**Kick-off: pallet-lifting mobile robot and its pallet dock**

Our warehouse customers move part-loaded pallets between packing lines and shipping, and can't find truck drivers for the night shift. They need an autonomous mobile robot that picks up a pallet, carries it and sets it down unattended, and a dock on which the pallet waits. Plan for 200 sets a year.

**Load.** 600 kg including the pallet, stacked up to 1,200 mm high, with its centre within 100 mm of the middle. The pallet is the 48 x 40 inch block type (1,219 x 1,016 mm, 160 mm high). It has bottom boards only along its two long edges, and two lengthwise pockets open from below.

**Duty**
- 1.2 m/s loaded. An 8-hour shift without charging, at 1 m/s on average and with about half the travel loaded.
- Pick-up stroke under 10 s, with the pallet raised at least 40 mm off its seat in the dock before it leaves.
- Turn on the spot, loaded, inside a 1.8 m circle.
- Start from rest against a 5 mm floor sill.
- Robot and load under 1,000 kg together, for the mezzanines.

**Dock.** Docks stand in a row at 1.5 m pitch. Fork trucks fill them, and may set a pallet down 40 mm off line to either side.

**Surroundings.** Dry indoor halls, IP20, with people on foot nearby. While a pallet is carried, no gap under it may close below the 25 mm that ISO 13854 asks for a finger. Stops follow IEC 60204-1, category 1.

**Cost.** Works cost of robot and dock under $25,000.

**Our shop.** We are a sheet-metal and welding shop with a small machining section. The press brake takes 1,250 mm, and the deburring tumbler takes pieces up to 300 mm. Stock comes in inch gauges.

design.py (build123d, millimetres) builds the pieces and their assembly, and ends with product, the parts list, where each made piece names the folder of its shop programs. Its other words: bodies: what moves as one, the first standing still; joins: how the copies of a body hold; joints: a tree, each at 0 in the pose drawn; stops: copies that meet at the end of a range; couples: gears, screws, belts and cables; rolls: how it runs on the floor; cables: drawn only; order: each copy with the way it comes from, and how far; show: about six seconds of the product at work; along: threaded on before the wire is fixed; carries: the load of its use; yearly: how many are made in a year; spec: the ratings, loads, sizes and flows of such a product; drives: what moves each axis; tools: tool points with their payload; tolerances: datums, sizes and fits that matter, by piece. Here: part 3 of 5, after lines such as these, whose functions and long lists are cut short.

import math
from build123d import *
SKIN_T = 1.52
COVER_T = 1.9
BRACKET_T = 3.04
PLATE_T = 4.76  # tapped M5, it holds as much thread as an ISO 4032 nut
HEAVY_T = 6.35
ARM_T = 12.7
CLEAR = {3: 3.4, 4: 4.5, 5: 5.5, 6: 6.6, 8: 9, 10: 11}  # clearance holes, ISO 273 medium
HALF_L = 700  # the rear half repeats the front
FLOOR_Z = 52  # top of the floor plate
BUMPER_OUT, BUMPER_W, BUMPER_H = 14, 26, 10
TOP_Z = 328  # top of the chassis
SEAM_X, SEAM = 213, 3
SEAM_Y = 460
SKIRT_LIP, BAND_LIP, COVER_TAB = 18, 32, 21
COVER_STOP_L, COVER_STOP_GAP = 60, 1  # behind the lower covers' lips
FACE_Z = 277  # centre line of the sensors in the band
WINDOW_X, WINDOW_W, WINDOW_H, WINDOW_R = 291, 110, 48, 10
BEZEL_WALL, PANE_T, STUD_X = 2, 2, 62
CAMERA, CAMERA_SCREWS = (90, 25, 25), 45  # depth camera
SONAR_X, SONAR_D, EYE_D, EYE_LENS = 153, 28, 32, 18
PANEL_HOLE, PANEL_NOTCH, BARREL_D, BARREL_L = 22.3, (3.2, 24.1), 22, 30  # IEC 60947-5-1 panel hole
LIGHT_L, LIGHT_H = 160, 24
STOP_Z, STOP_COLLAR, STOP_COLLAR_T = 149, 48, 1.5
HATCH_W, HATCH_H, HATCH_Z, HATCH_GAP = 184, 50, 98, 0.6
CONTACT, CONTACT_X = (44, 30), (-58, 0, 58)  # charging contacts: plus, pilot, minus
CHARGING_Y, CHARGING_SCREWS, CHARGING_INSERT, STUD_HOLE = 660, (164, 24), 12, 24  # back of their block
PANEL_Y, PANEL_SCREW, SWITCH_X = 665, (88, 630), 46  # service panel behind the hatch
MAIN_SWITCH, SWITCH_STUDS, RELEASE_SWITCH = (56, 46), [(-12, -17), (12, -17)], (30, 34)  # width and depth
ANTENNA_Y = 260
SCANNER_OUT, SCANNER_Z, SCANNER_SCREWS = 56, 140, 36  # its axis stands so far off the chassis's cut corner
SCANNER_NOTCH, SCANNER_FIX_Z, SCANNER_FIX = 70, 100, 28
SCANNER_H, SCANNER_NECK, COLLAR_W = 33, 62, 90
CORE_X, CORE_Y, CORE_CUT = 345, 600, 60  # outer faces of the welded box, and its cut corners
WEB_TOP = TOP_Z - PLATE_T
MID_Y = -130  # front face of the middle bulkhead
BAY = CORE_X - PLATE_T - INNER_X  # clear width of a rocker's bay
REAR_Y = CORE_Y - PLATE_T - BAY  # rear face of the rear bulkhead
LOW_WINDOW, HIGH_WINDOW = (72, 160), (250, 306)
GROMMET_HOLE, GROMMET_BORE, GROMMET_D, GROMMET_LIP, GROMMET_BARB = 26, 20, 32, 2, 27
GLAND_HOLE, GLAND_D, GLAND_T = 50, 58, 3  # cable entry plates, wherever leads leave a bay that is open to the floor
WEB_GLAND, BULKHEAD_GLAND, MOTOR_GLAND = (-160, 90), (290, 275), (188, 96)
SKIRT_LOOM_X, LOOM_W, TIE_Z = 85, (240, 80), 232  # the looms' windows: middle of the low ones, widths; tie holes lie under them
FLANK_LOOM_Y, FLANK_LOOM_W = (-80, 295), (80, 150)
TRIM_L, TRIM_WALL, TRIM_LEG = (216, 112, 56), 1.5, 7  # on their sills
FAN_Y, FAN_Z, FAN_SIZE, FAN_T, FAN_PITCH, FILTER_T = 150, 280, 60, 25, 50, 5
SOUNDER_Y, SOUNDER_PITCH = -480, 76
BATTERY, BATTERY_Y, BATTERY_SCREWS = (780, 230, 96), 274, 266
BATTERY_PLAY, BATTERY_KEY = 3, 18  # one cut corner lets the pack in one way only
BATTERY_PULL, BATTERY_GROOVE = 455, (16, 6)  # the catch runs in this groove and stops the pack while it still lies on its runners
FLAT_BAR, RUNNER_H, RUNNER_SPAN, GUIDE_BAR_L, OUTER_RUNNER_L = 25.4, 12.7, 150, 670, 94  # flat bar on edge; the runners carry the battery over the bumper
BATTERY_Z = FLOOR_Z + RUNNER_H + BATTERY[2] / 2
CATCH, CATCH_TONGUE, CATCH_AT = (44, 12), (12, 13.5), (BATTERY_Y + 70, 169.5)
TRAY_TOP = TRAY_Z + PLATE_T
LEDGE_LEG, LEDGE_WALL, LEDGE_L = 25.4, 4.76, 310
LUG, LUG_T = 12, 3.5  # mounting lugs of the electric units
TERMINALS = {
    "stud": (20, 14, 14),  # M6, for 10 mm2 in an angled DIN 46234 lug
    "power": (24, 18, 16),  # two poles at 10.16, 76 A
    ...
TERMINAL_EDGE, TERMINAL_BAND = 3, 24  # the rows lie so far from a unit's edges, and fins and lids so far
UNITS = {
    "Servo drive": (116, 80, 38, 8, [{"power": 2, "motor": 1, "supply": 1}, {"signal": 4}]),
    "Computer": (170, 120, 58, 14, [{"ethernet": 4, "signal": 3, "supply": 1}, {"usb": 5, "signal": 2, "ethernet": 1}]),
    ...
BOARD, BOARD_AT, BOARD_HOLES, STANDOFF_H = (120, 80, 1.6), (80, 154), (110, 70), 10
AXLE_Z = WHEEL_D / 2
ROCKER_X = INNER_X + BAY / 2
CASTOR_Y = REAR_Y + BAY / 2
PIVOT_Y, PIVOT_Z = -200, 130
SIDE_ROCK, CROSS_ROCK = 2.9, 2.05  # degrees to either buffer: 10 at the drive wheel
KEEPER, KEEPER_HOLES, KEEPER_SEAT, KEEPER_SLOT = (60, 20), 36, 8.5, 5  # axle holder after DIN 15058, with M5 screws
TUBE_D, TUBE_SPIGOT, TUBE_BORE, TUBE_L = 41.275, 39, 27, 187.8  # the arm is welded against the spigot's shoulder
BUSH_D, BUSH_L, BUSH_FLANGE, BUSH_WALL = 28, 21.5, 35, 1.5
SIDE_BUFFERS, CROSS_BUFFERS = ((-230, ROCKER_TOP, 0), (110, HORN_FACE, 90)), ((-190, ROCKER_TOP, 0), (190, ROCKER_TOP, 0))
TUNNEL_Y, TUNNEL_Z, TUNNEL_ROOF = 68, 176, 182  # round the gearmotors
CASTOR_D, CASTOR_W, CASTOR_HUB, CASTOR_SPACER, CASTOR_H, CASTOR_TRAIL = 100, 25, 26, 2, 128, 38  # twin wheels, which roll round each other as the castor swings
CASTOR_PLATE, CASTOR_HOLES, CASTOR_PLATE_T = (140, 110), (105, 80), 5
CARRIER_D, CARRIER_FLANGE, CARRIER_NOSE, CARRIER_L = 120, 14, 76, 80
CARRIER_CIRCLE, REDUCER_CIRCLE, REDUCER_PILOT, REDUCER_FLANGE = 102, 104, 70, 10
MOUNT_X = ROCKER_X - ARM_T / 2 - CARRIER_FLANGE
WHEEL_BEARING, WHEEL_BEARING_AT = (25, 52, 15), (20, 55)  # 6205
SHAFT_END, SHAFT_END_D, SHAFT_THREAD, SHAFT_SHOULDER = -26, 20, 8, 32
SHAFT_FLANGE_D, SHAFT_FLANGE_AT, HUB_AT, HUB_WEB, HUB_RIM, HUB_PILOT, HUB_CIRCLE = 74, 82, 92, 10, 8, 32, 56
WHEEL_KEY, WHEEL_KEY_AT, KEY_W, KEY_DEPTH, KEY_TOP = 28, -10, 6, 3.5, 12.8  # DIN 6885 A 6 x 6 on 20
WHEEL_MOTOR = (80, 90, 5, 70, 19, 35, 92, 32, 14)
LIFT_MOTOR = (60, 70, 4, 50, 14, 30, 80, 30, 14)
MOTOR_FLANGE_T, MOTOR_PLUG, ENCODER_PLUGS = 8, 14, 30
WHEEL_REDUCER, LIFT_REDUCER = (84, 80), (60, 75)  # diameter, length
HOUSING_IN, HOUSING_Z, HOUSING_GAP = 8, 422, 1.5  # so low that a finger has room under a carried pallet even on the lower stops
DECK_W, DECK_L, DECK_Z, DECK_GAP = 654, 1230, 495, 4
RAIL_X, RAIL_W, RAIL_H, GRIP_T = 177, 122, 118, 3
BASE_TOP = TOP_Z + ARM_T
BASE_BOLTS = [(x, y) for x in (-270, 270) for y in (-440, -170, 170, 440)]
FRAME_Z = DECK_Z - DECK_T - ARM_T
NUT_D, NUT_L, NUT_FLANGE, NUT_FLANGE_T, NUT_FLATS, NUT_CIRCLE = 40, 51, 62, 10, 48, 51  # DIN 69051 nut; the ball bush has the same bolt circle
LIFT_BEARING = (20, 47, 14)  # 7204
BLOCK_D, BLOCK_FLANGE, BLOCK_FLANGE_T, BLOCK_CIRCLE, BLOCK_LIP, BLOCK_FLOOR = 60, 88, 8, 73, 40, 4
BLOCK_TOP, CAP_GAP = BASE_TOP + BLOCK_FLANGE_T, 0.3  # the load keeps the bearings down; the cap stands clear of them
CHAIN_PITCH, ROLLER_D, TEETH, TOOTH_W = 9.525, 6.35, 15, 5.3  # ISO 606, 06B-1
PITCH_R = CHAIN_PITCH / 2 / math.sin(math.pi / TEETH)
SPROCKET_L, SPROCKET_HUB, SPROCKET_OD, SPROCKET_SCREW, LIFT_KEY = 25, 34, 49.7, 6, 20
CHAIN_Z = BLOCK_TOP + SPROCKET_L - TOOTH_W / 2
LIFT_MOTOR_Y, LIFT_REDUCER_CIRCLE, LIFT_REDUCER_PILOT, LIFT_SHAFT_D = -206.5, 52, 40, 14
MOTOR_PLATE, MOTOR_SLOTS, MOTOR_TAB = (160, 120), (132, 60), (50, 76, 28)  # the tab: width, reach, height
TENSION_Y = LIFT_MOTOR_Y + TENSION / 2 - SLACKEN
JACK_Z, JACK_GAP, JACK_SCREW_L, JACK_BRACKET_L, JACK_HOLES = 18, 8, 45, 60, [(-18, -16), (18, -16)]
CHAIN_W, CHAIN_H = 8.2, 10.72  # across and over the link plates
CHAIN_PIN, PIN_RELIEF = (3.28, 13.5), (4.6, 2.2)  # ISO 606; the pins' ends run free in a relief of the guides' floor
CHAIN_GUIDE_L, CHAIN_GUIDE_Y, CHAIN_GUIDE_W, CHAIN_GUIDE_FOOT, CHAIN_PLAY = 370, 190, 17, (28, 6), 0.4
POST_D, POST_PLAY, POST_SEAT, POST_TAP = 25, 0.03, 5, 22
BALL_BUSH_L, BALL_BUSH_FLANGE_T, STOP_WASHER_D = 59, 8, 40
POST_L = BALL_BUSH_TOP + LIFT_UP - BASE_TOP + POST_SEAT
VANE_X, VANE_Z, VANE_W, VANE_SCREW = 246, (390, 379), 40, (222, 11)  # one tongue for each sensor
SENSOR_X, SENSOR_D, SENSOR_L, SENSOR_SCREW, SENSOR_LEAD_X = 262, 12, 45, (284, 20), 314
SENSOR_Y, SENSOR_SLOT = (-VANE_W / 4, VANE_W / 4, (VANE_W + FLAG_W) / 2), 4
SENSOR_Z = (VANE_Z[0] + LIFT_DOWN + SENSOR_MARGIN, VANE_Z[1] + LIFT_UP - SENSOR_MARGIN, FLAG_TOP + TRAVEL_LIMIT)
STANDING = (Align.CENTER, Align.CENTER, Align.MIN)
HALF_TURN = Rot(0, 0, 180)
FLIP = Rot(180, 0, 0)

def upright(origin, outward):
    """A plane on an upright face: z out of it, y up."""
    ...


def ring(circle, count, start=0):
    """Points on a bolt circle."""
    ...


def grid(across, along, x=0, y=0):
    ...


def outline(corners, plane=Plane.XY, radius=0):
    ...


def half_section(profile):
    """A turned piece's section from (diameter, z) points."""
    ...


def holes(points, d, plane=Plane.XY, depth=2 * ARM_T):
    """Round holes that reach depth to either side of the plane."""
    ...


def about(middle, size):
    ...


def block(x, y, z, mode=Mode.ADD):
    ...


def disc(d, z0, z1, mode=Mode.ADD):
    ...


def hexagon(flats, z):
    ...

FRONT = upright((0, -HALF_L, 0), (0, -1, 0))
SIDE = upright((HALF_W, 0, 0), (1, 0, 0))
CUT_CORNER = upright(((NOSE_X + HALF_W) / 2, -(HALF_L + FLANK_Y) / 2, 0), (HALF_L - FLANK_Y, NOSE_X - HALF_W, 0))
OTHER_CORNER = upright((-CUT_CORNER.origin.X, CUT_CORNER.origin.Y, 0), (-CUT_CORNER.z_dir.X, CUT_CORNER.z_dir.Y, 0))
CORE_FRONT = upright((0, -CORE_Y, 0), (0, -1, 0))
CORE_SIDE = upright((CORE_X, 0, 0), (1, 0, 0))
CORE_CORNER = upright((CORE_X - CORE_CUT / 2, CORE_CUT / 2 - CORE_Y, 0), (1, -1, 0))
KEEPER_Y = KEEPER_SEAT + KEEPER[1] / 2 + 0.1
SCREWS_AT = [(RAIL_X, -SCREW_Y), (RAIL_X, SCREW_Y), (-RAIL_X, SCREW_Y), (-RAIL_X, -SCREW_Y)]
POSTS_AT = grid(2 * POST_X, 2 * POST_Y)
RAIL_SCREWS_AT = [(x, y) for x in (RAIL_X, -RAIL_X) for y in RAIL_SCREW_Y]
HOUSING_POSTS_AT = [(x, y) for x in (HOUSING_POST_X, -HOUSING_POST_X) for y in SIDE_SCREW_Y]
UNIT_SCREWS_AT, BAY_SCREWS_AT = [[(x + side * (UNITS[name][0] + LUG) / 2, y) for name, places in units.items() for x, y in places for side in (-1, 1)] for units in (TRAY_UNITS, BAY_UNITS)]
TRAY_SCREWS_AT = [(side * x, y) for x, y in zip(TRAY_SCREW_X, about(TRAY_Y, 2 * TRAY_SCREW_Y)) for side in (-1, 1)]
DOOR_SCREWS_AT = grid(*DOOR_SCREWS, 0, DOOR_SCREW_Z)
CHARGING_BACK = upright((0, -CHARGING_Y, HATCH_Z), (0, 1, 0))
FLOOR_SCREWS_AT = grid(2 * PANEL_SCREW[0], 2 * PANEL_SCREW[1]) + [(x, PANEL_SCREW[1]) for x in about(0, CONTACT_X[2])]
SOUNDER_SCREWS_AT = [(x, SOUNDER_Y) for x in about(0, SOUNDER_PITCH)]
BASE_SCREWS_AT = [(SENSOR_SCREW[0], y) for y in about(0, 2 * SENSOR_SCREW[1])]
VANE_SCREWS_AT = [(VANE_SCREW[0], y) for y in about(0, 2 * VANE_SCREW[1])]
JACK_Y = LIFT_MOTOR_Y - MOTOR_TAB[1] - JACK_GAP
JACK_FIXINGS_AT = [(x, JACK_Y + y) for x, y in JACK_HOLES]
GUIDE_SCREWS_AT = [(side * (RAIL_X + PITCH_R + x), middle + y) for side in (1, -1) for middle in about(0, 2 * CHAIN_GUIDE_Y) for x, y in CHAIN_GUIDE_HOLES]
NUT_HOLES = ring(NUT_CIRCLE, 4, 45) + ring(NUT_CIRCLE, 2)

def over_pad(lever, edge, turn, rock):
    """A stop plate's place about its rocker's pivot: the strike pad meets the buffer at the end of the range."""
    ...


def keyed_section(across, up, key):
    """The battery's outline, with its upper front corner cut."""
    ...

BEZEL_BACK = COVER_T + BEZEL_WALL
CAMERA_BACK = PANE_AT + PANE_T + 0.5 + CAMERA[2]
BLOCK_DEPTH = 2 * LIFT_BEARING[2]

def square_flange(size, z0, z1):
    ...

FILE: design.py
def make_sprocket(bore, key, key_top):
    """The teeth are centred on z = 0; a tooth gap and the keyway point along +x."""
    seat, flank = 0.505 * ROLLER_D, 0.12 * ROLLER_D * (TEETH + 2)  # radii of a roller's seat and of the tooth's flank
    t = math.radians(70 - 45 / TEETH)  # half the angle that the seat spans
    side = 0.13 * CHAIN_PITCH  # the teeth narrow to the tips by this on each face
    root = SPROCKET_OD / 2 - 0.5 * CHAIN_PITCH
    p = PITCH_R
    end = (p - seat * math.cos(t), seat * math.sin(t))  # where seat and flank meet
    mid, (fx, fy) = p - seat, (p - (seat + flank) * math.cos(t), (seat + flank) * math.sin(t))  # seat's floor; flank's centre
    far = math.hypot(fx, fy)
    r = min(SPROCKET_OD / 2 + 0.3, far + 0.98 * flank)
    turn = math.atan2(fy, fx) - math.acos((far ** 2 + r ** 2 - flank ** 2) / (2 * far * r))
    tip = (r * math.cos(turn), r * math.sin(turn))  # where the flank leaves the tips' circle
    a = (math.atan2(end[1] - fy, end[0] - fx) + math.atan2(tip[1] - fy, tip[0] - fx)) / 2
    on = (fx + flank * math.cos(a), fy + flank * math.sin(a))
    with BuildPart() as sprocket:
        with BuildSketch(Plane.XZ):
            with BuildLine():  # half the section
                Polyline((0, -TOOTH_W / 2), (root, -TOOTH_W / 2), (SPROCKET_OD / 2, side - TOOTH_W / 2), (SPROCKET_OD / 2, TOOTH_W / 2 - side), (root, TOOTH_W / 2), (SPROCKET_HUB / 2, TOOTH_W / 2), (SPROCKET_HUB / 2, SPROCKET_L - TOOTH_W / 2), (0, SPROCKET_L - TOOTH_W / 2), close=True)
            make_face()
        revolve(axis=Axis.Z)
        with BuildSketch(mode=Mode.PRIVATE) as gap:
            with BuildLine():  # between two teeth
                ThreePointArc(end, (mid, 0), (end[0], -end[1]))
                ThreePointArc((end[0], -end[1]), (on[0], -on[1]), (tip[0], -tip[1]))
                Polyline((tip[0], -tip[1]), (r + 1, -tip[1]), (r + 1, tip[1]), tip)
                ThreePointArc(tip, on, end)
            make_face()
        with BuildSketch(Plane.XY.offset(-TOOTH_W / 2)):
            with PolarLocations(0, TEETH):
                add(gap.sketch)
        extrude(amount=TOOTH_W, mode=Mode.SUBTRACT)
        Cylinder(bore / 2, 3 * SPROCKET_L, mode=Mode.SUBTRACT)
        with Locations((key_top / 2, 0, 0)):
            Box(key_top, key, 3 * SPROCKET_L, mode=Mode.SUBTRACT)
        with Locations(Location((SPROCKET_HUB / 4, 0, SPROCKET_L / 2), (0, 90, 0)), Location((0, SPROCKET_HUB / 4, SPROCKET_L / 2), (90, 0, 0))):
            Cylinder(SPROCKET_SCREW / 2, SPROCKET_HUB / 2 + 1, mode=Mode.SUBTRACT)  # set screws, one on the key
    return sprocket.part


def chain_run():
    """The chain's pitch line round the four screws and back round the motor's sprocket:
    for each sprocket its centre, its hand, where the chain meets it, and the angle that it wraps."""
    wheels = [(Vector(p), 1) for p in SCREWS_AT] + [(Vector(0, LIFT_MOTOR_Y), -1)]
    headings = []
    for (a, hand_a), (b, hand_b) in zip(wheels, wheels[1:] + wheels[:1]):
        headings.append(math.degrees(math.atan2((b - a).Y, (b - a).X) - math.asin((hand_b - hand_a) * PITCH_R / (b - a).length)))
    return [(c, hand, headings[k - 1] - 90 * hand, hand * (headings[k] - headings[k - 1]) % 360) for k, (c, hand) in enumerate(wheels)]


def on_pitch(centre, angle, radius=PITCH_R):
    return centre + Vector(radius, 0).rotate(Axis.Z, angle)


def chain_rollers():
    """Every roller's place, and for each sprocket the angle of one that lies in its teeth."""
    run, rollers, phases, step, ahead = chain_run(), [], [], 360 / TEETH, 0
    spans = [(on_pitch(c, start + hand * wrap), on_pitch(after[0], after[2])) for (c, hand, start, wrap), after in zip(run, run[1:] + run[:1])]
    wrapped, straight = sum(wheel[3] for wheel in run) / step, sum((b - a).length for a, b in spans)
    pitch = straight / (2 * round((wrapped + straight / CHAIN_PITCH) / 2) - wrapped)
    for (centre, hand, start, wrap), (a, b) in zip(run, spans):
        phases.append(start + hand * ahead * step)
        while ahead < wrap / step:
            rollers.append(on_pitch(centre, start + hand * ahead * step))
            ahead += 1
        ahead -= wrap / step
        while ahead < (b - a).length / pitch - 0.001:
            rollers.append(a + (b - a).normalized() * ahead * pitch)
            ahead += 1
        ahead -= (b - a).length / pitch
    return rollers, phases


ROLLERS, SPROCKET_PHASES = chain_rollers()


def make_chain():
    """The link plates are drawn as two bands"""
    run = chain_run()
    with BuildPart() as chain:
        with BuildSketch(Plane.XY.offset(CHAIN_H / 2)):
            for side, mode in ((CHAIN_W / 2, Mode.ADD), (-CHAIN_W / 2, Mode.SUBTRACT)):
                with BuildLine():
                    for (centre, hand, start, wrap), after in zip(run, run[1:] + run[:1]):
                        arc = [on_pitch(centre, start + hand * wrap * share, PITCH_R + hand * side) for share in (0, 0.5, 1)]
                        ThreePointArc(*arc)
                        Line(arc[2], on_pitch(after[0], after[2], PITCH_R + after[1] * side))
                make_face(mode=mode)
        extrude(amount=2.5, dir=(0, 0, -1))
        mirror(about=Plane.XY)
        with Locations(*ROLLERS):
            Cylinder(ROLLER_D / 2, 5.72)
            Cylinder(CHAIN_PIN[0] / 2, CHAIN_PIN[1])
    return chain.part


# ================================================================ bought: electrics
def terminals(width, rows):
    """Each terminal's kind and middle; the rows run from +x to -x, the first along the +y edge."""
    found = []
    for side, row in zip((1, -1), rows):
        kinds = [kind for kind, count in row.items() for _ in range(count)]
        x = sum(TERMINALS[kind][0] for kind in kinds) / 2
        for kind in kinds:
            pitch, depth, height = TERMINALS[kind]
            found.append((kind, x - pitch / 2, side * (width / 2 - TERMINAL_EDGE - depth / 2)))
            x -= pitch
    return found


def make_terminal(kind):
    """A stud with its cable lug and nut, or a keyed plug."""
    pitch, depth, height = TERMINALS[kind]
    with BuildPart() as terminal:
        if kind == "stud":
            disc(depth, 0, 6)
            extrude(hexagon(10, 6), 5)
            disc(6, 0, height)
        else:
            Box(pitch - 1, depth, height, align=STANDING)
            block(about(0, pitch / 3), about(depth / 2, 3), (0, height - 2))  # key and latch
    return terminal.part


def make_unit(length, width, height, fins, rows):
    """An electric unit on two lugs, with its terminals on top"""
    with BuildPart() as unit:
        Box(length, width, height, align=STANDING)
        chamfer(unit.edges().filter_by(Axis.Z), 2)
        Box(length + 2 * LUG, min(width, 40) - 8, LUG_T, align=STANDING)
        holes([(x, 0) for x in about(0, length + LUG)], CLEAR[4])
        for kind, x, y in terminals(width, rows):
            with Locations((x, y, height)):
                add(make_terminal(kind))
        if fins:
            with Locations((0, (len(rows) - 2) * TERMINAL_BAND / 2, height)):
                with GridLocations((length - 16) / fins, 0, fins, 1):
                    Box((length - 16) / fins / 2, width - len(rows) * TERMINAL_BAND, 20, mode=Mode.SUBTRACT)
    return unit.part


def make_fuse_block():
    """The fuses lie under a lid between its rows of terminals."""
    length, width, height = UNITS["Fuse block"][:3]
    with BuildPart() as fuses:
        add(make_unit(*UNITS["Fuse block"]))
        block(about(0, length - 2 * TERMINAL_EDGE), about(0, width - 2 * TERMINAL_BAND), (height, height + 6))
    return fuses.part


def make_gland(wall, seats=()):
    """A round cable entry plate, snapped into a wall; its membranes close round the leads"""
    tip, barb = -wall - 2 * GROMMET_LIP, GLAND_HOLE + GROMMET_BARB - GROMMET_HOLE
    with BuildPart() as gland:
        revolve(half_section([(0, GLAND_T), (GLAND_D - 2, GLAND_T), (GLAND_D, 0), (GLAND_HOLE, 0), (GLAND_HOLE, -wall), (barb, -wall), (GLAND_HOLE - GROMMET_LIP, tip), (0, tip)]), Axis.Z)
        for seat, d in seats:
            holes([seat], d + 0.1)
    return gland.part


def make_grommet():
    with BuildPart() as grommet:
        tip = -PLATE_T - 2 * GROMMET_LIP
        revolve(half_section([(GROMMET_BORE, GROMMET_LIP), (GROMMET_D, GROMMET_LIP), (GROMMET_D, 0), (GROMMET_HOLE, 0), (GROMMET_HOLE, -PLATE_T),
                              (GROMMET_BARB, -PLATE_T), (GROMMET_HOLE - GROMMET_LIP, tip), (GROMMET_BORE, tip)]), Axis.Z)
    return grommet.part


def make_edge_trim(length):
    with BuildPart() as trim:
        block(about(0, length), about(0, PLATE_T + 2 * TRIM_WALL), (-TRIM_LEG, TRIM_WALL))
        fillet(trim.edges().filter_by(Axis.X).group_by(Axis.Z)[-1], TRIM_WALL)
        block(about(0, length), about(0, PLATE_T), (-TRIM_LEG, 0), Mode.SUBTRACT)
    return trim.part

def make_battery():
    """It slides out behind the left lower cover. Its face plate is screwed to the side web at z = 0"""
    length, width, height = BATTERY
    with BuildPart() as pack:
        extrude(outline(keyed_section(about(0, width), about(0, height), BATTERY_KEY), radius=5), length, dir=(0, 0, -1))
        chamfer(pack.edges().group_by(Axis.Z)[0], 4)
        Box(BATTERY_SCREWS + 20, height - 6, 3, align=STANDING)
        block(about(CATCH_AT[0] - BATTERY_Y, BATTERY_GROOVE[0]), about(height / 2, 2 * BATTERY_GROOVE[1]), (3, -BATTERY_PULL), Mode.SUBTRACT)
        block((-55, 45), about(height / 2, 50), about(-length / 2, 80), Mode.SUBTRACT)  # sunk grip over its middle
        block((-55, 45), (height / 2 - 6, height / 2), about(-length / 2, 20))
        holes([(x, 0) for x in about(0, BATTERY_SCREWS)], CLEAR[5])
        block((-20, 80), about(0, 14), (3, 38))  # handle
        block((-10, 70), about(0, 14), (3, 29), Mode.SUBTRACT)
        block((-90, -55), about(0, 36), (3, 46))  # plug
    return pack.part


def make_scanner_body():
    with BuildPart() as body:
        disc(100, 0, SCANNER_H)
        chamfer(body.edges().group_by(Axis.Z)[-1], 4)
        block((-44, -10), (-48, -20), (2, 26))  # system plug
        holes([(x, 0) for x in about(0, SCANNER_SCREWS)], 5, depth=9)
    return body.part


def make_scanner_window():
    """The optics hood; the beam leaves it 200 above the floor."""
    with BuildPart() as hood:
        revolve(half_section([(0, SCANNER_H), (60, SCANNER_H), (SCANNER_NECK, 42), (78, 78), (78, 85), (70, 88), (0, 88)]), Axis.Z)
    return hood.part


def make_depth_camera():
    with BuildPart() as camera:
        with BuildSketch():
            SlotOverall(*CAMERA[:2])
        extrude(amount=CAMERA[2])
        holes([(x, 0) for x in about(0, CAMERA_SCREWS)], 3, depth=6)
        holes([(x, 0) for x in (-30, -12, 20, 32)], 8, Plane.XY.offset(CAMERA[2]), 1)
    return camera.part


def make_barrel(face, height, length, eye=0):
    """A unit for the 22.3 panel hole: its face stands on z = 0, its threaded barrel points to -z."""
    with BuildPart() as barrel:
        disc(face, 0, height)
        chamfer(barrel.edges().group_by(Axis.Z)[-1], height / 3)
        disc(BARREL_D, 0, -length)
        if eye:
            disc(eye, 0, height, Mode.SUBTRACT)
    return barrel.part


def make_camera_lens():
    """Its rim lies behind the camera's front ring."""
    with BuildPart() as lens:
        disc(EYE_LENS + 2, 0, 1)
        disc(EYE_LENS, 1, 2)
    return lens.part


def make_front_camera():
    with BuildPart() as camera:
        add(make_barrel(EYE_D, 3, BARREL_L, eye=EYE_LENS))
        disc(EYE_LENS + 2, 0, 1, Mode.SUBTRACT)
    return camera.part


def switch_body(size, depth):
    """It sits behind its panel, whose back lies on z = 0."""
    block(about(0, size), about(0, size), (0, -depth))
    disc(BARREL_D, 0, 13)
    block(about(0, 2.8), (0, BARREL_D / 2 + 1.5), (0, 2.5))  # key


def make_main_switch():
    with BuildPart() as switch:
        switch_body(*MAIN_SWITCH)
        block(about(0, 6), about(0, 20), (13, 28))
        with Locations(*[Location((MAIN_SWITCH[0] / 2, *stud), (0, 90, 0)) for stud in SWITCH_STUDS]):
            add(make_terminal("stud"))
    return switch.part


def make_release_switch():
    """Its key comes out only with the brakes on, and the hatch won't shut over the key."""
    with BuildPart() as switch:
        switch_body(*RELEASE_SWITCH)
        disc(14, 13, 16)
        block(about(0, 2), about(0, 8), (4, 16), Mode.SUBTRACT)
    return switch.part


def make_light_strip():
    with BuildPart() as light:
        with BuildSketch():
            RectangleRounded(LIGHT_L, LIGHT_H, 3)
        extrude(amount=-COVER_T)
        block(about(0, LIGHT_L + 8), about(0, LIGHT_H + 14), (-COVER_T, -COVER_T - 4))
    return light.part


def make_charging_block():
    """It reaches through the rear cover's opening, so that its contacts stand beyond the bumper and meet the charger's sprung ones first"""
    with BuildPart() as body:
        block(about(0, HATCH_W - 5), (-HALF_L - BUMPER_OUT, -CHARGING_Y), about(HATCH_Z, HATCH_H - 5))
        holes(grid(*CHARGING_SCREWS), 5, CHARGING_BACK, CHARGING_INSERT)
        with Locations(*[CHARGING_BACK.location * Pos(x, 0) for x in CONTACT_X]):
            add(make_terminal("stud"))
        with Locations(*[FRONT.location * Pos(x, HATCH_Z, BUMPER_OUT) for x in CONTACT_X]):
            add(make_charging_contact(), mode=Mode.SUBTRACT)
    return body.part


def make_charging_contact():
    with BuildPart() as contact:
        with BuildSketch():
            RectangleRounded(*CONTACT, 4)
        extrude(amount=2, both=True)
        block(*[about(0, size + 4) for size in CONTACT], (-2, -4))
    return contact.part


def make_fan():
    with BuildPart() as fan:
        square_flange(FAN_SIZE, 0, FAN_T)
        disc(FAN_SIZE - 3, 0, FAN_T, Mode.SUBTRACT)
        disc(31, 0, FAN_T - 2)
        with Locations((0, 0, 1.5)):
            with PolarLocations(FAN_SIZE / 3 + 2, 3):
                Box(15, 3, 3)
        with Locations((0, 0, FAN_T / 2 + 1)):
            with PolarLocations(21, 7):
                Box(12.5, 1.2, 16, rotation=(35, 0, 0))
        holes(grid(FAN_PITCH, FAN_PITCH), 4.3, depth=FAN_T)
    return fan.part


def make_fan_filter():
    """Its guard is drawn without the foam mat behind it"""
    with BuildPart() as guard:
        square_flange(FAN_SIZE, 0, FILTER_T)
        disc(FAN_SIZE - 4, 0, FILTER_T, Mode.SUBTRACT)
        with Locations((0, 0, FILTER_T - 0.75)):
            with GridLocations(7, 0, 7, 1):
                Box(1.5, FAN_SIZE - 2, 1.5)
        holes(grid(FAN_PITCH, FAN_PITCH), 4.3)
    return guard.part


def make_sounder():
    with BuildPart() as sounder:
        with BuildSketch():
            SlotCenterToCenter(SOUNDER_PITCH, 14)
        extrude(amount=LUG_T)
        disc(62, 0, 30)
        disc(46, 0, 6, Mode.SUBTRACT)
        holes([(x, 0) for x in about(0, SOUNDER_PITCH)], CLEAR[4])
    return sounder.part


# ================================================================ bought: to their data sheets
EMERGENCY_STOP_D = 22  # threaded body in the hole
EMERGENCY_STOP_COLLAR = 29.5  # collar diameter
EMERGENCY_STOP_COLLAR_H = 11  # collar height
EMERGENCY_STOP_HEAD = 40  # mushroom head diameter
EMERGENCY_STOP_HEAD_H = 19  # head height
EMERGENCY_STOP_RISE = 39  # head's top above the panel, without a key
EMERGENCY_STOP_TRAVEL = 5  # travel to the latch
EMERGENCY_STOP_KEY_D = 0  # lock barrel in the head, 0 for twist release
EMERGENCY_STOP_PANEL = 2  # panel thickness that it is drawn for
EMERGENCY_STOP_MAX_PANEL = 5  # thickest panel
EMERGENCY_STOP_NUT = 29  # fixing ring diameter
EMERGENCY_STOP_NUT_H = 6  # fixing ring height
EMERGENCY_STOP_DEEP = 47  # depth behind the panel's front, without solder tabs
EMERGENCY_STOP_BLOCK_W = 10  # width of one contact block
EMERGENCY_STOP_BLOCK_L = 38  # length of the contact blocks
EMERGENCY_STOP_BLOCKS = 2  # contact blocks side by side
EMERGENCY_STOP_SCREW = 5.5  # head of a terminal screw, turned from behind (0: solder tabs)
EMERGENCY_STOP_TERM_W = 0  # solder tab's width (0: screw terminals)
EMERGENCY_STOP_TERM_T = 0  # solder tab's thickness
EMERGENCY_STOP_TERM_L = 0  # solder tab's length


def make_emergency_stop_body():
    with BuildPart() as body:
        Cylinder(EMERGENCY_STOP_COLLAR / 2, EMERGENCY_STOP_COLLAR_H, align=(Align.CENTER, Align.CENTER, Align.MIN))
        fillet(body.edges().group_by(Axis.Z)[-1], 1.2)
        Cylinder(EMERGENCY_STOP_D / 2, EMERGENCY_STOP_MAX_PANEL + EMERGENCY_STOP_NUT_H + 2, rotation=(180, 0, 0), align=(Align.CENTER, Align.CENTER, Align.MIN))
        with Locations((0, 0, EMERGENCY_STOP_COLLAR_H)):
            Cylinder(0.41 * EMERGENCY_STOP_D + 0.15, 2 * EMERGENCY_STOP_TRAVEL + 2, mode=Mode.SUBTRACT)  # the head's stem slides here
    return body.part


def make_emergency_stop_head():
    with BuildPart() as head:
        with Locations((0, 0, EMERGENCY_STOP_RISE - EMERGENCY_STOP_HEAD_H / 2)):
            Cylinder(EMERGENCY_STOP_HEAD / 2, EMERGENCY_STOP_HEAD_H)
        fillet(head.edges().group_by(Axis.Z)[-1], 0.5 * EMERGENCY_STOP_HEAD_H)
        fillet(head.edges().group_by(Axis.Z)[0], 1.5)
        with Locations((0, 0, EMERGENCY_STOP_COLLAR_H - 0.8)):
            Cylinder(0.41 * EMERGENCY_STOP_D, EMERGENCY_STOP_RISE - EMERGENCY_STOP_COLLAR_H - 2, align=(Align.CENTER, Align.CENTER, Align.MIN))
        if EMERGENCY_STOP_KEY_D:
            with Locations((0, 0, EMERGENCY_STOP_RISE - 1)):
                Cylinder(EMERGENCY_STOP_KEY_D / 2, 5, align=(Align.CENTER, Align.CENTER, Align.MIN))
            with Locations((0, 0, EMERGENCY_STOP_RISE + 4)):
                Box(2, 0.55 * EMERGENCY_STOP_KEY_D, 6, mode=Mode.SUBTRACT)  # keyway
        else:
            with BuildSketch(Plane.XY.offset(EMERGENCY_STOP_RISE)):  # arrows that show the way to turn
                for a in (0, 120, 240):
                    SlotArc(CenterArc((0, 0), 0.19 * EMERGENCY_STOP_HEAD, a, 60), 0.035 * EMERGENCY_STOP_HEAD)
                    with Locations(Location((0.19 * EMERGENCY_STOP_HEAD * math.cos(math.radians(a)), 0.19 * EMERGENCY_STOP_HEAD * math.sin(math.radians(a)), 0), (0, 0, a + 30))):
                        RegularPolygon(0.07 * EMERGENCY_STOP_HEAD, 3)
            extrude(amount=-0.7, mode=Mode.SUBTRACT)
    return head.part


def make_emergency_stop_nut():
    with BuildPart() as nut:
        with Locations((0, 0, -EMERGENCY_STOP_PANEL - EMERGENCY_STOP_NUT_H / 2)):
            Cylinder(EMERGENCY_STOP_NUT / 2, EMERGENCY_STOP_NUT_H)
            with PolarLocations(EMERGENCY_STOP_NUT / 2, 12):
                Cylinder(0.05 * EMERGENCY_STOP_NUT, EMERGENCY_STOP_NUT_H, mode=Mode.SUBTRACT)
            Cylinder(EMERGENCY_STOP_D / 2, EMERGENCY_STOP_NUT_H, mode=Mode.SUBTRACT)
    return nut.part


def make_emergency_stop_contacts():
    top = -EMERGENCY_STOP_MAX_PANEL - EMERGENCY_STOP_NUT_H - 2
    with BuildPart() as contacts:
        with Locations((0, 0, top - 3)):
            Box(EMERGENCY_STOP_COLLAR, EMERGENCY_STOP_COLLAR, 6)  # coupling on the body's end
        fillet(contacts.edges().filter_by(Axis.Z), 2)
        with Locations((0, 0, (top - 6 - EMERGENCY_STOP_DEEP) / 2)):
            with GridLocations(EMERGENCY_STOP_BLOCK_W, 0, EMERGENCY_STOP_BLOCKS, 1):
                Box(EMERGENCY_STOP_BLOCK_W - 0.3, EMERGENCY_STOP_BLOCK_L, EMERGENCY_STOP_DEEP + top - 6)
        if EMERGENCY_STOP_SCREW:
            with GridLocations(EMERGENCY_STOP_BLOCK_W, EMERGENCY_STOP_BLOCK_L, EMERGENCY_STOP_BLOCKS, 2):
                with Locations((0, 0, 8 - EMERGENCY_STOP_DEEP)):
                    Box(4.5, 12, 4.5, mode=Mode.SUBTRACT)  # the wire goes in at the block's end
            with GridLocations(EMERGENCY_STOP_BLOCK_W, EMERGENCY_STOP_BLOCK_L - 10, EMERGENCY_STOP_BLOCKS, 2):
                with Locations((0, 0, -EMERGENCY_STOP_DEEP)):
                    Cylinder(EMERGENCY_STOP_SCREW / 2 + 0.5, 6, mode=Mode.SUBTRACT)
                with Locations((0, 0, 2.2 - EMERGENCY_STOP_DEEP)):
                    Cylinder(EMERGENCY_STOP_SCREW / 2, 2.4)  # terminal screw, sunk
                with Locations((0, 0, 1 - EMERGENCY_STOP_DEEP)):
                    Box(EMERGENCY_STOP_SCREW, 1, 1.6, mode=Mode.SUBTRACT)
        else:
            with Locations((0, 0, -EMERGENCY_STOP_DEEP - EMERGENCY_STOP_TERM_L / 2)):
                with GridLocations(EMERGENCY_STOP_BLOCK_W, EMERGENCY_STOP_BLOCK_L - 1.6 * EMERGENCY_STOP_TERM_W, EMERGENCY_STOP_BLOCKS, 2):
                    Box(EMERGENCY_STOP_TERM_W, EMERGENCY_STOP_TERM_T, EMERGENCY_STOP_TERM_L)
    return contacts.part


INDUSTRIAL_PUSH_BUTTON_BEZEL = 29.5  # bezel diameter
INDUSTRIAL_PUSH_BUTTON_BEZEL_H = 11  # bezel height
INDUSTRIAL_PUSH_BUTTON_THREAD = 22  # barrel thread, major diameter
INDUSTRIAL_PUSH_BUTTON_BUTTON = 22.5  # button diameter
INDUSTRIAL_PUSH_BUTTON_RAISE = 0  # button's top above the bezel
INDUSTRIAL_PUSH_BUTTON_TRAVEL = 4  # button travel
INDUSTRIAL_PUSH_BUTTON_PANEL = 2  # panel thickness for which the nut is drawn
INDUSTRIAL_PUSH_BUTTON_BLOCKS = [0]  # x of each contact block's middle
INDUSTRIAL_PUSH_BUTTON_BLOCK_L = 40  # contact block length, along y
INDUSTRIAL_PUSH_BUTTON_DEPTH = 52  # depth behind the panel's front


def make_industrial_push_button_barrel():
    with BuildPart() as barrel:
        with Locations((0, 0, INDUSTRIAL_PUSH_BUTTON_BEZEL_H / 2)):
            Cylinder(INDUSTRIAL_PUSH_BUTTON_BEZEL / 2, INDUSTRIAL_PUSH_BUTTON_BEZEL_H)
        chamfer(barrel.edges().sort_by(Axis.Z)[-1], 2.2)
        with Locations((0, 0, -9)):
            Cylinder(INDUSTRIAL_PUSH_BUTTON_THREAD / 2, 18)
        with Locations((0, 0, 1)):
            Cylinder(INDUSTRIAL_PUSH_BUTTON_BUTTON / 2 + 0.15, 20, align=(Align.CENTER, Align.CENTER, Align.MIN), mode=Mode.SUBTRACT)
        with Locations((0, INDUSTRIAL_PUSH_BUTTON_THREAD / 2, -0.8)):
            Box(3, 2.4, 1.6)  # key for the notch in the panel
    return barrel.part


def make_industrial_push_button_button():
    with BuildPart() as button:
        with Locations((0, 0, 1.2 + INDUSTRIAL_PUSH_BUTTON_TRAVEL)):
            Cylinder(INDUSTRIAL_PUSH_BUTTON_BUTTON / 2, INDUSTRIAL_PUSH_BUTTON_BEZEL_H + INDUSTRIAL_PUSH_BUTTON_RAISE - 1.2 - INDUSTRIAL_PUSH_BUTTON_TRAVEL, align=(Align.CENTER, Align.CENTER, Align.MIN))
        fillet(button.edges().sort_by(Axis.Z)[-1], 0.8)
    return button.part


def make_industrial_push_button_nut():
    with BuildPart() as nut:
        with BuildSketch(Plane.XY.offset(-INDUSTRIAL_PUSH_BUTTON_PANEL)):
            Circle(14)
            with PolarLocations(14, 12):
                Circle(1, mode=Mode.SUBTRACT)  # grips for the ring spanner
            Circle(INDUSTRIAL_PUSH_BUTTON_THREAD / 2 + 0.05, mode=Mode.SUBTRACT)
        extrude(amount=-5)
    return nut.part


def make_industrial_push_button_blocks():
    with BuildPart() as blocks:
        with BuildSketch(Plane.XY.offset(-14)):
            RectangleRounded(30, INDUSTRIAL_PUSH_BUTTON_BLOCK_L, 2)  # collar that clips on the barrel
        extrude(amount=-10)
        with Locations((0, 0, -14)):
            Cylinder(INDUSTRIAL_PUSH_BUTTON_THREAD / 2 + 0.05, 8, mode=Mode.SUBTRACT)
        with Locations(*[(x, 0, -12 - INDUSTRIAL_PUSH_BUTTON_DEPTH / 2) for x in INDUSTRIAL_PUSH_BUTTON_BLOCKS]):
            Box(9.6, INDUSTRIAL_PUSH_BUTTON_BLOCK_L - 2, INDUSTRIAL_PUSH_BUTTON_DEPTH - 24)
        with Locations(*[(x, s * (INDUSTRIAL_PUSH_BUTTON_BLOCK_L / 2 - 6), -INDUSTRIAL_PUSH_BUTTON_DEPTH) for x in INDUSTRIAL_PUSH_BUTTON_BLOCKS for s in (-1, 1)]):
            Cylinder(3.3, 8, mode=Mode.SUBTRACT)  # terminal screws
        with Locations(*[(x, s * (INDUSTRIAL_PUSH_BUTTON_BLOCK_L / 2 - 6), -INDUSTRIAL_PUSH_BUTTON_DEPTH + 3) for x in INDUSTRIAL_PUSH_BUTTON_BLOCKS for s in (-1, 1)]):
            Cylinder(2.8, 2.4)
            Box(6, 0.8, 1.2, align=(Align.CENTER, Align.CENTER, Align.MAX), mode=Mode.SUBTRACT)
    return blocks.part


HEXAGON_STANDOFF_MALE_M = 3  # both threads, major diameter
HEXAGON_STANDOFF_MALE_PITCH = 0.5  # thread pitch
HEXAGON_STANDOFF_MALE_L = 10  # length of the hexagon, the height that it gives
HEXAGON_STANDOFF_MALE_STUD = 6  # stud length
HEXAGON_STANDOFF_MALE_AF = 5.5  # width across flats
HEXAGON_STANDOFF_MALE_DEPTH = 6  # female thread depth


def make_hexagon_standoff_male_standoff():
    up, down = (Align.CENTER, Align.CENTER, Align.MIN), (Align.CENTER, Align.CENTER, Align.MAX)
    with BuildPart() as standoff:
        Cylinder(0.59 * HEXAGON_STANDOFF_MALE_AF, HEXAGON_STANDOFF_MALE_L, align=up)
        chamfer(standoff.edges().filter_by(GeomType.CIRCLE), 0.08 * HEXAGON_STANDOFF_MALE_AF)  # turned ends, which cut the hexagon's corners
        with BuildSketch():
            RegularPolygon(HEXAGON_STANDOFF_MALE_AF / 2, 6, major_radius=False, rotation=30)
        extrude(amount=HEXAGON_STANDOFF_MALE_L, mode=Mode.INTERSECT)
        with Locations((0, 0, HEXAGON_STANDOFF_MALE_L)):
            Cylinder(HEXAGON_STANDOFF_MALE_M / 2, HEXAGON_STANDOFF_MALE_DEPTH, align=down, mode=Mode.SUBTRACT)  # female thread, at its major diameter
        Cylinder(HEXAGON_STANDOFF_MALE_M / 2 - 0.65 * HEXAGON_STANDOFF_MALE_PITCH, 1.5 * HEXAGON_STANDOFF_MALE_PITCH, align=down)  # undercut
        with Locations((0, 0, -1.5 * HEXAGON_STANDOFF_MALE_PITCH)):
            Cylinder(HEXAGON_STANDOFF_MALE_M / 2, HEXAGON_STANDOFF_MALE_STUD - 1.5 * HEXAGON_STANDOFF_MALE_PITCH, align=down)  # stud
        chamfer(standoff.edges().group_by(Axis.Z)[0], 0.6 * HEXAGON_STANDOFF_MALE_PITCH)
    return standoff.part


LINEAR_BALL_BUSH_SHAFT = 25  # shaft diameter (h6, hardened)
LINEAR_BALL_BUSH_D = 40  # outer diameter
LINEAR_BALL_BUSH_L = 59  # length
LINEAR_BALL_BUSH_SPAN = 0  # over the retaining ring grooves; 0 where there are none
LINEAR_BALL_BUSH_RING = 0  # groove width
LINEAR_BALL_BUSH_ROOT = 0  # groove diameter
LINEAR_BALL_BUSH_FLANGE = 62  # flange diameter; 0 where there is none
LINEAR_BALL_BUSH_FT = 8  # flange thickness
LINEAR_BALL_BUSH_PCD = 51  # flange holes' circle
LINEAR_BALL_BUSH_HOLE = 5.5  # flange hole
LINEAR_BALL_BUSH_HEAD = 9  # counterbore diameter
LINEAR_BALL_BUSH_SINK = 5.1  # counterbore depth
LINEAR_BALL_BUSH_OPEN = 0  # angle of the opening; 0 where the bush is closed


def make_linear_ball_bush_bush():
    low = (Align.CENTER, Align.CENTER, Align.MIN)
    with BuildPart() as bush:
        Cylinder(LINEAR_BALL_BUSH_D / 2, LINEAR_BALL_BUSH_L, align=low)
        chamfer(bush.edges().filter_by(GeomType.CIRCLE), LINEAR_BALL_BUSH_D * 0.02)
        if LINEAR_BALL_BUSH_SPAN:  # grooves for retaining rings
            with Locations((0, 0, LINEAR_BALL_BUSH_L / 2 - LINEAR_BALL_BUSH_SPAN / 2), (0, 0, LINEAR_BALL_BUSH_L / 2 + LINEAR_BALL_BUSH_SPAN / 2 - LINEAR_BALL_BUSH_RING)):
                Cylinder(LINEAR_BALL_BUSH_D, LINEAR_BALL_BUSH_RING, align=low, mode=Mode.SUBTRACT)
                Cylinder(LINEAR_BALL_BUSH_ROOT / 2, LINEAR_BALL_BUSH_RING, align=low)
        if LINEAR_BALL_BUSH_FLANGE:
            Cylinder(LINEAR_BALL_BUSH_FLANGE / 2, LINEAR_BALL_BUSH_FT, align=low)
            with Locations(Plane.XY.rotated((180, 0, 0))):
                with PolarLocations(LINEAR_BALL_BUSH_PCD / 2, 4, 45):
                    CounterBoreHole(LINEAR_BALL_BUSH_HOLE / 2, LINEAR_BALL_BUSH_HEAD / 2, LINEAR_BALL_BUSH_SINK, LINEAR_BALL_BUSH_FT)
        with Locations((0, 0, 0), (0, 0, LINEAR_BALL_BUSH_L - LINEAR_BALL_BUSH_D * 0.03)):  # the end seals lie a little inside the sleeve
            Cylinder(LINEAR_BALL_BUSH_D * 0.3 + LINEAR_BALL_BUSH_SHAFT * 0.2, LINEAR_BALL_BUSH_D * 0.03, align=low, mode=Mode.SUBTRACT)
        Cylinder(LINEAR_BALL_BUSH_SHAFT / 2 + 0.02, LINEAR_BALL_BUSH_L, align=low, mode=Mode.SUBTRACT)
        if LINEAR_BALL_BUSH_OPEN:  # a wedge cut away for the shaft's supports
            with BuildSketch():
                Polygon((0, 0), (-LINEAR_BALL_BUSH_D * math.tan(math.radians(LINEAR_BALL_BUSH_OPEN / 2)), -LINEAR_BALL_BUSH_D), (LINEAR_BALL_BUSH_D * math.tan(math.radians(LINEAR_BALL_BUSH_OPEN / 2)), -LINEAR_BALL_BUSH_D), align=None)
            extrude(amount=LINEAR_BALL_BUSH_L, mode=Mode.SUBTRACT)
    return bush.part.moved(Location((0, 0, -LINEAR_BALL_BUSH_FT)))  # the flange's seat comes to z = 0


HOLE_PLUG_HOLE = 16  # hole in the panel
HOLE_PLUG_HEAD = 20  # head diameter
HOLE_PLUG_TALL = 1.5  # head height above the panel
HOLE_PLUG_CROWN = 0.3  # how much of that is domed
HOLE_PLUG_DEEP = 9  # depth behind the panel's front
HOLE_PLUG_PANEL_MIN = 0.8  # thinnest panel
HOLE_PLUG_PANEL_MAX = 3.2  # thickest panel
HOLE_PLUG_WALL = 1.14  # finger thickness
HOLE_PLUG_FINGERS = 6  # fingers


def make_hole_plug_plug():
    ball = (HOLE_PLUG_HEAD ** 2 / 4 + HOLE_PLUG_CROWN ** 2) / (2 * HOLE_PLUG_CROWN)
    shank, barb = HOLE_PLUG_HOLE / 2 - 0.05, HOLE_PLUG_HOLE / 2 + 0.2 + HOLE_PLUG_HOLE * 0.01
    with BuildPart() as plug:
        with Locations((0, 0, HOLE_PLUG_TALL / 2)):
            Cylinder(HOLE_PLUG_HEAD / 2, HOLE_PLUG_TALL)
        with Locations((0, 0, HOLE_PLUG_TALL - ball)):
            Sphere(ball, mode=Mode.INTERSECT)  # the head's crown
        with Locations((0, 0, -HOLE_PLUG_DEEP / 2)):
            Cylinder(shank - 0.5, HOLE_PLUG_DEEP)
        with Locations((0, 0, -HOLE_PLUG_PANEL_MIN / 4)):
            Cylinder(shank, HOLE_PLUG_PANEL_MIN / 2)
        with Locations((0, 0, -(HOLE_PLUG_PANEL_MIN / 2 + HOLE_PLUG_PANEL_MAX + 0.6) / 2)):
            Cone(barb, shank, HOLE_PLUG_PANEL_MAX + 0.6 - HOLE_PLUG_PANEL_MIN / 2)  # long ramp: wedges behind thin and thick panels
        with Locations((0, 0, -(HOLE_PLUG_PANEL_MAX + 0.6 + HOLE_PLUG_DEEP) / 2)):
            Cone(shank - 0.5, barb, HOLE_PLUG_DEEP - HOLE_PLUG_PANEL_MAX - 0.6)
        with Locations((0, 0, -HOLE_PLUG_DEEP / 2)):
            Cylinder(shank - HOLE_PLUG_WALL, HOLE_PLUG_DEEP, mode=Mode.SUBTRACT)
        with Locations((0, 0, -HOLE_PLUG_DEEP / 2 - 0.4)):
            with PolarLocations(HOLE_PLUG_HOLE / 2, HOLE_PLUG_FINGERS):
                Box(HOLE_PLUG_HOLE * 0.5, 0.8 + HOLE_PLUG_HOLE * 0.06, HOLE_PLUG_DEEP - 0.8, mode=Mode.SUBTRACT)  # slots between the fingers
    return plug.part


# ================================================================ places
def at(x=0, y=0, z=0):
    return Location((x, y, z))


def both_ends(places):
    return [*places, *[HALF_TURN * place for place in places]]


def each(frames, points, z=0, turn=Location()):
    """The points' places in every frame, frame by frame."""
    return [frame * at(*p, z) * turn for frame in frames for p in points]


def along(frames, z, turn=Location()):
    return each(frames, [(0, 0)], z, turn)


def level(points, z, turn=Location()):
    return each([Location()], points, z, turn)


ENDS = both_ends([Location()])
FACES = both_ends([FRONT.location])
PIVOTS = [upright(p, out).location for p, out in (((CORE_X, PIVOT_Y, PIVOT_Z), (1, 0, 0)), ((-CORE_X, PIVOT_Y, PIVOT_Z), (-1, 0, 0)), ((0, CORE_Y, PIVOT_Z), (0, 1, 0)))]
TUBES = along(PIVOTS, -PLATE_T - BAY / 2)
SIDE_ROCKERS = [upright((x, PIVOT_Y, PIVOT_Z), (1, 0, 0)).location for x in (ROCKER_X, -ROCKER_X)]
BUSHES = [tube * turn * at(z=TUBE_L / 2) for tube in TUBES for turn in (Location(), FLIP)]
KEEPERS = each(PIVOTS, [(0, KEEPER_Y)])
KEEPER_SCREWS = each(KEEPERS, [(x, 0) for x in about(0, KEEPER_HOLES)], PLATE_T)
SHIMS = along(BUSHES, BUSH_WALL)
ARMS, ROCKS = [*SIDE_ROCKERS, TUBES[2]], (SIDE_ROCK, SIDE_ROCK, CROSS_ROCK)
BUFFER_ARMS = [(arm, buffer, rock) for arm, buffers, rock in zip(ARMS, (SIDE_BUFFERS, SIDE_BUFFERS, CROSS_BUFFERS), ROCKS) for buffer in buffers]
STRIKE_PADS = [arm * Rot(0, 0, turn) * at(lever, edge) * Rot(-90, 0, 0) for arm, (lever, edge, turn), rock in BUFFER_ARMS]
STOP_PLATES = [arm * over_pad(*buffer, rock) * Rot(-90, 0, 0) for arm, buffer, rock in BUFFER_ARMS]
BUFFERS = along(STOP_PLATES, 0, FLIP)
CASTORS_AT = [(ROCKER_X, -CASTOR_Y), (-ROCKER_X, -CASTOR_Y), (ROCKER_X, CASTOR_Y), (-ROCKER_X, CASTOR_Y)]
CASTOR_PLATES = [at(x, y, CASTOR_H) * Rot(0, 0, 90 * (y < 0)) for x, y in CASTORS_AT]
CASTOR_FORKS = level(CASTORS_AT, CASTOR_H, Rot(0, 0, -90))
CASTOR_WHEELS = each(CASTOR_FORKS, [(0, y) for y in about(0, CASTOR_HUB + CASTOR_SPACER)])
CASTOR_SCREWS = each(CASTOR_PLATES, grid(*CASTOR_HOLES), -CASTOR_PLATE_T, FLIP)

AXLES = both_ends([upright((MOUNT_X, 0, AXLE_Z), (1, 0, 0)).location])
WHEEL_BEARINGS = [axle * at(z=z) for axle in AXLES for z in WHEEL_BEARING_AT]
KEY_TURN = Plane((0, 0, 0), x_dir=(0, 0, 1), z_dir=(0, 1, 0)).location
WHEEL_KEYS = each(AXLES, [(0, SHAFT_END_D / 2 - KEY_DEPTH)], WHEEL_KEY_AT, KEY_TURN)
WHEEL_MOTORS = along(AXLES, -WHEEL_REDUCER[1])
WHEEL_CASES = [motor * Rot(0, 0, turn) for motor, turn in zip(WHEEL_MOTORS, (-90, 90))]  # plugs to the rear
CARRIER_SCREWS = each(AXLES, ring(CARRIER_CIRCLE, 4, 45), CARRIER_FLANGE + ARM_T)
REDUCER_SCREWS = each(AXLES, ring(REDUCER_CIRCLE, 4), -REDUCER_FLANGE, FLIP)
WHEEL_MOTOR_SCREWS = each(WHEEL_MOTORS, ring(WHEEL_MOTOR[1], 4, 45), -MOTOR_FLANGE_T, FLIP)
WHEEL_SCREWS = each(AXLES, ring(HUB_CIRCLE, 6), HUB_AT + HUB_WEB)
DOOR_FIXINGS = each(both_ends([CORE_SIDE.location]), DOOR_SCREWS_AT, BRACKET_T)

BLOCKS = level(SCREWS_AT, BLOCK_TOP)
SPINDLES = [place * Rot(0, 0, phase - 90) for place, phase in zip(BLOCKS, SPROCKET_PHASES)]
LIFT_BEARINGS = [place * at(z=z) for place in BLOCKS for z in (-BLOCK_DEPTH, -LIFT_BEARING[2])]
BLOCK_SCREWS = each(BLOCKS, ring(BLOCK_CIRCLE, 4, 45), CAP_GAP + HEAVY_T)
LIFT_KEYS = each(SPINDLES, [(0, LIFT_BEARING[0] / 2 - KEY_DEPTH)], SPROCKET_L / 2, KEY_TURN)
BALL_NUTS, BALL_BUSHES = level(SCREWS_AT, FRAME_Z + ARM_T + NUT_FLANGE_T), level(POSTS_AT, FRAME_Z + ARM_T, FLIP)
NUT_SCREWS = each(BALL_NUTS, NUT_HOLES)
BUSH_SCREWS = each(BALL_BUSHES, ring(NUT_CIRCLE, 4, 45), LINEAR_BALL_BUSH_SINK - BALL_BUSH_FLANGE_T, FLIP)
POSTS = level(POSTS_AT, BASE_TOP - POST_SEAT)
POST_WASHERS = level(POSTS_AT, TOP_Z, FLIP)
POST_SCREWS, STOP_SCREWS = along(POST_WASHERS, 2), along(POSTS, POST_L + HEAVY_T)
LIFT_GEAR = at(0, LIFT_MOTOR_Y, BASE_TOP)
LIFT_OUTPUT = LIFT_GEAR * Rot(0, 0, SPROCKET_PHASES[4] - 90)
LIFT_SERVO = LIFT_GEAR * at(z=-LIFT_REDUCER[1])
*SPROCKETS, MOTOR_SPROCKET = along([*SPINDLES, LIFT_OUTPUT * at(z=BLOCK_FLANGE_T)], CHAIN_Z - BLOCK_TOP, Rot(0, 0, 90) * FLIP)
SET_SCREWS = each(SPROCKETS, [(LIFT_BEARING[0] / 2 - KEY_DEPTH + KEY_W + 6, 0)], SPROCKET_L / 2, Rot(0, 90, 0))  # their tips bear on the keys
SET_SCREW = MOTOR_SPROCKET * at(LIFT_SHAFT_D / 2 + 2 + 8, 0, SPROCKET_L / 2) * Rot(0, 90, 0)
LIFT_MOTOR_SCREWS = each([LIFT_SERVO], ring(LIFT_MOTOR[1], 4, 45), -MOTOR_FLANGE_T, FLIP)
LIFT_REDUCER_SCREWS = each([LIFT_GEAR], ring(LIFT_REDUCER_CIRCLE, 4, 45), PLATE_T)
TENSION_WASHERS = level(grid(*MOTOR_SLOTS, 0, TENSION_Y), BASE_TOP + PLATE_T)
TENSION_SCREWS = along(TENSION_WASHERS, 1.6)
JACK_NUT, JACK_SCREW = [upright((0, y, BASE_TOP + JACK_Z), (0, -1, 0)).location for y in (JACK_Y - LEDGE_WALL, JACK_Y + JACK_GAP - JACK_SCREW_L)]
JACK_FIXINGS = level(JACK_FIXINGS_AT, BASE_TOP + LEDGE_WALL)
CHAIN_GUIDES = both_ends(level([(RAIL_X + PITCH_R, y) for y in about(0, 2 * CHAIN_GUIDE_Y)], BASE_TOP))
GUIDE_WASHERS = level(GUIDE_SCREWS_AT, BASE_TOP + CHAIN_GUIDE_FOOT[1])
GUIDE_SCREWS = along(GUIDE_WASHERS, 1.2)
LIFT_SENSORS = [upright((VANE_X + 2, y, z), (1, 0, 0)).location for y, z in zip(SENSOR_Y, SENSOR_Z)]
SENSOR_NUTS = [sensor * at(z=SENSOR_X - VANE_X - 2 + z) * turn for z, turn in ((0, FLIP), (SKIN_T, Location())) for sensor in LIFT_SENSORS]
SENSOR_SCREWS, VANE_SCREWS = level(BASE_SCREWS_AT, BASE_TOP + SKIN_T), level(VANE_SCREWS_AT, FRAME_Z - BRACKET_T, FLIP)
BASE_WASHERS = level(BASE_BOLTS, BASE_TOP)
BASE_SCREWS, RAIL_SCREWS, RAIL_PLUGS = along(BASE_WASHERS, 2), level(RAIL_SCREWS_AT, DECK_Z + PLATE_T), level(RAIL_SCREWS_AT, DECK_Z + RAIL_H)
RAILS = both_ends([at(RAIL_X, 0, DECK_Z)])
HOUSING_FEET, HOUSING_SCREWS = level(HOUSING_POSTS_AT, WEB_TOP, FLIP), level(HOUSING_POSTS_AT, HOUSING_Z)

UNIT_SCREWS, TRAY_SCREWS = level(UNIT_SCREWS_AT, TRAY_TOP + LUG_T), level(TRAY_SCREWS_AT, TRAY_TOP)
BAY_SCREWS = each([CORE_SIDE.location], BAY_SCREWS_AT, LUG_T)
BOARD_Z = TRAY_TOP + STANDOFF_H
STANDOFFS = level(grid(*BOARD_HOLES, *BOARD_AT), TRAY_TOP)
BOARD_SCREWS = along(STANDOFFS, STANDOFF_H + BOARD[2])

BATTERY_FACE = CORE_SIDE.location * at(BATTERY_Y, BATTERY_Z)
BATTERY_FIXINGS = each([BATTERY_FACE], [(x, 0) for x in about(0, BATTERY_SCREWS)], 3) + each([CORE_SIDE.location], [CATCH_AT], BRACKET_T)
FANS = [upright((side * CORE_X, FAN_Y, FAN_Z), (side, 0, 0)).location for side in (1, -1)]
POWER_GLANDS = [CORE_SIDE.location * at(*WEB_GLAND), upright((0, MID_Y, 0), (0, -1, 0)).location * at(*BULKHEAD_GLAND) * Rot(0, 0, -90)]
BLIND_GLAND = upright((-CORE_X, *WEB_GLAND), (-1, 0, 0)).location
MOTOR_GLANDS = level([(side * MOTOR_GLAND[0], MOTOR_GLAND[1]) for side in (1, -1)], TUNNEL_ROOF)
SILLS = [at(0, y + PLATE_T / 2, HIGH_WINDOW[0]) for y in (-CORE_Y, MID_Y)]
FORE_SILLS, FLANK_SILLS = [level([(side * (CORE_X - PLATE_T / 2), y) for side in (1, -1)], HIGH_WINDOW[0], Rot(0, 0, 90)) for y in FLANK_LOOM_Y]
SHORT_SILLS = FORE_SILLS + each(SILLS[:1], [(x, 0) for x in about(0, 2 * SKIRT_LOOM_X)], LOW_WINDOW[0] - HIGH_WINDOW[0])
CORE_REAR = HALF_TURN * CORE_FRONT.location
LONG_CURTAINS = each([upright((0, REAR_Y - PLATE_T, 0), (0, -1, 0)).location, CORE_REAR], [(0, sum(HIGH_WINDOW) / 2)])
SHORT_CURTAINS = each([CORE_REAR], [(x, sum(LOW_WINDOW) / 2) for x in about(0, 2 * SKIRT_LOOM_X)])
FILTERS = along(FANS, FAN_T)
FAN_SCREWS = each(FILTERS, grid(FAN_PITCH, FAN_PITCH), FILTER_T)
CHARGING_SEAT = HALF_TURN * CHARGING_BACK.location
CHARGING_FIXINGS = each([CHARGING_SEAT], grid(*CHARGING_SCREWS), BRACKET_T)
SOUNDER_SCREWS, FLOOR_SCREWS = level(SOUNDER_SCREWS_AT, FLOOR_Z + LUG_T), level(FLOOR_SCREWS_AT, FLOOR_Z + BRACKET_T)
SWITCH_FACE = upright((0, -PANEL_Y, HATCH_Z), (0, -1, 0)).location
SCANNER_WALLS = both_ends([CORE_CORNER.location])
SCANNER_BRACKETS = each(SCANNER_WALLS, [(0, SCANNER_Z)], turn=Rot(-90, 0, 0))
SCANNERS = each(SCANNER_BRACKETS, [(0, -SCANNER_OUT)])
SCANNER_FEET = each(SCANNERS, [(x, 0) for x in about(0, SCANNER_SCREWS)], -BRACKET_T, FLIP)
SCANNER_FIXINGS = each(SCANNER_WALLS, [(x, SCANNER_FIX_Z) for x in about(0, SCANNER_FIX)], BRACKET_T)

WINDOWS = each(FACES, [(WINDOW_X, FACE_Z), (-WINDOW_X, FACE_Z)])
STUDS = each(WINDOWS, [(x, 0) for x in about(0, 2 * STUD_X)], turn=FLIP)
STUD_NUTS = along(STUDS, BEZEL_BACK + SKIN_T)
CAMERA_FIXINGS = each(WINDOWS, [(x, 0) for x in about(0, CAMERA_SCREWS)], -CAMERA_BACK - SKIN_T, FLIP)
LIGHTS = each(both_ends([CUT_CORNER.location, OTHER_CORNER.location]), [(0, FACE_Z)])
SONARS = each(FACES, [(SONAR_X, FACE_Z), (-SONAR_X, FACE_Z)])
EYES = each(FACES, [(0, FACE_Z)])
STOPS = each([FRONT.location, HALF_TURN * OTHER_CORNER.location], [(0, STOP_Z)], STOP_COLLAR_T, Rot(0, 0, 90))
HATCHES = each(FACES, [(0, HATCH_Z)])
CHARGING_SOCKET = FACES[1] * at(0, STOP_Z)
ANTENNAS = each(both_ends([SIDE.location]), [(ANTENNA_Y, FACE_Z)])
COVER_NUTS = along([*SONARS, EYES[0], *ANTENNAS, CHARGING_SOCKET], -COVER_T, FLIP)
PANEL_NUTS = [SWITCH_FACE * at(SWITCH_X), SWITCH_FACE, SWITCH_FACE * at(-SWITCH_X, 0, -BRACKET_T) * FLIP]
COVER_STOPS = [turn * face.location * at(u, FLOOR_Z + FLAT_BAR / 2, -SKIRT_LIP - COVER_STOP_GAP - HEAVY_T / 2) * Rot(-90, 0, 0) for turn in ENDS for face, across in (
    (FRONT, (-SEAM_X, SEAM_X)), (CUT_CORNER, [0]), (OTHER_CORNER, [0]), (SIDE, (-SEAM_Y, SEAM_Y))) for u in across]
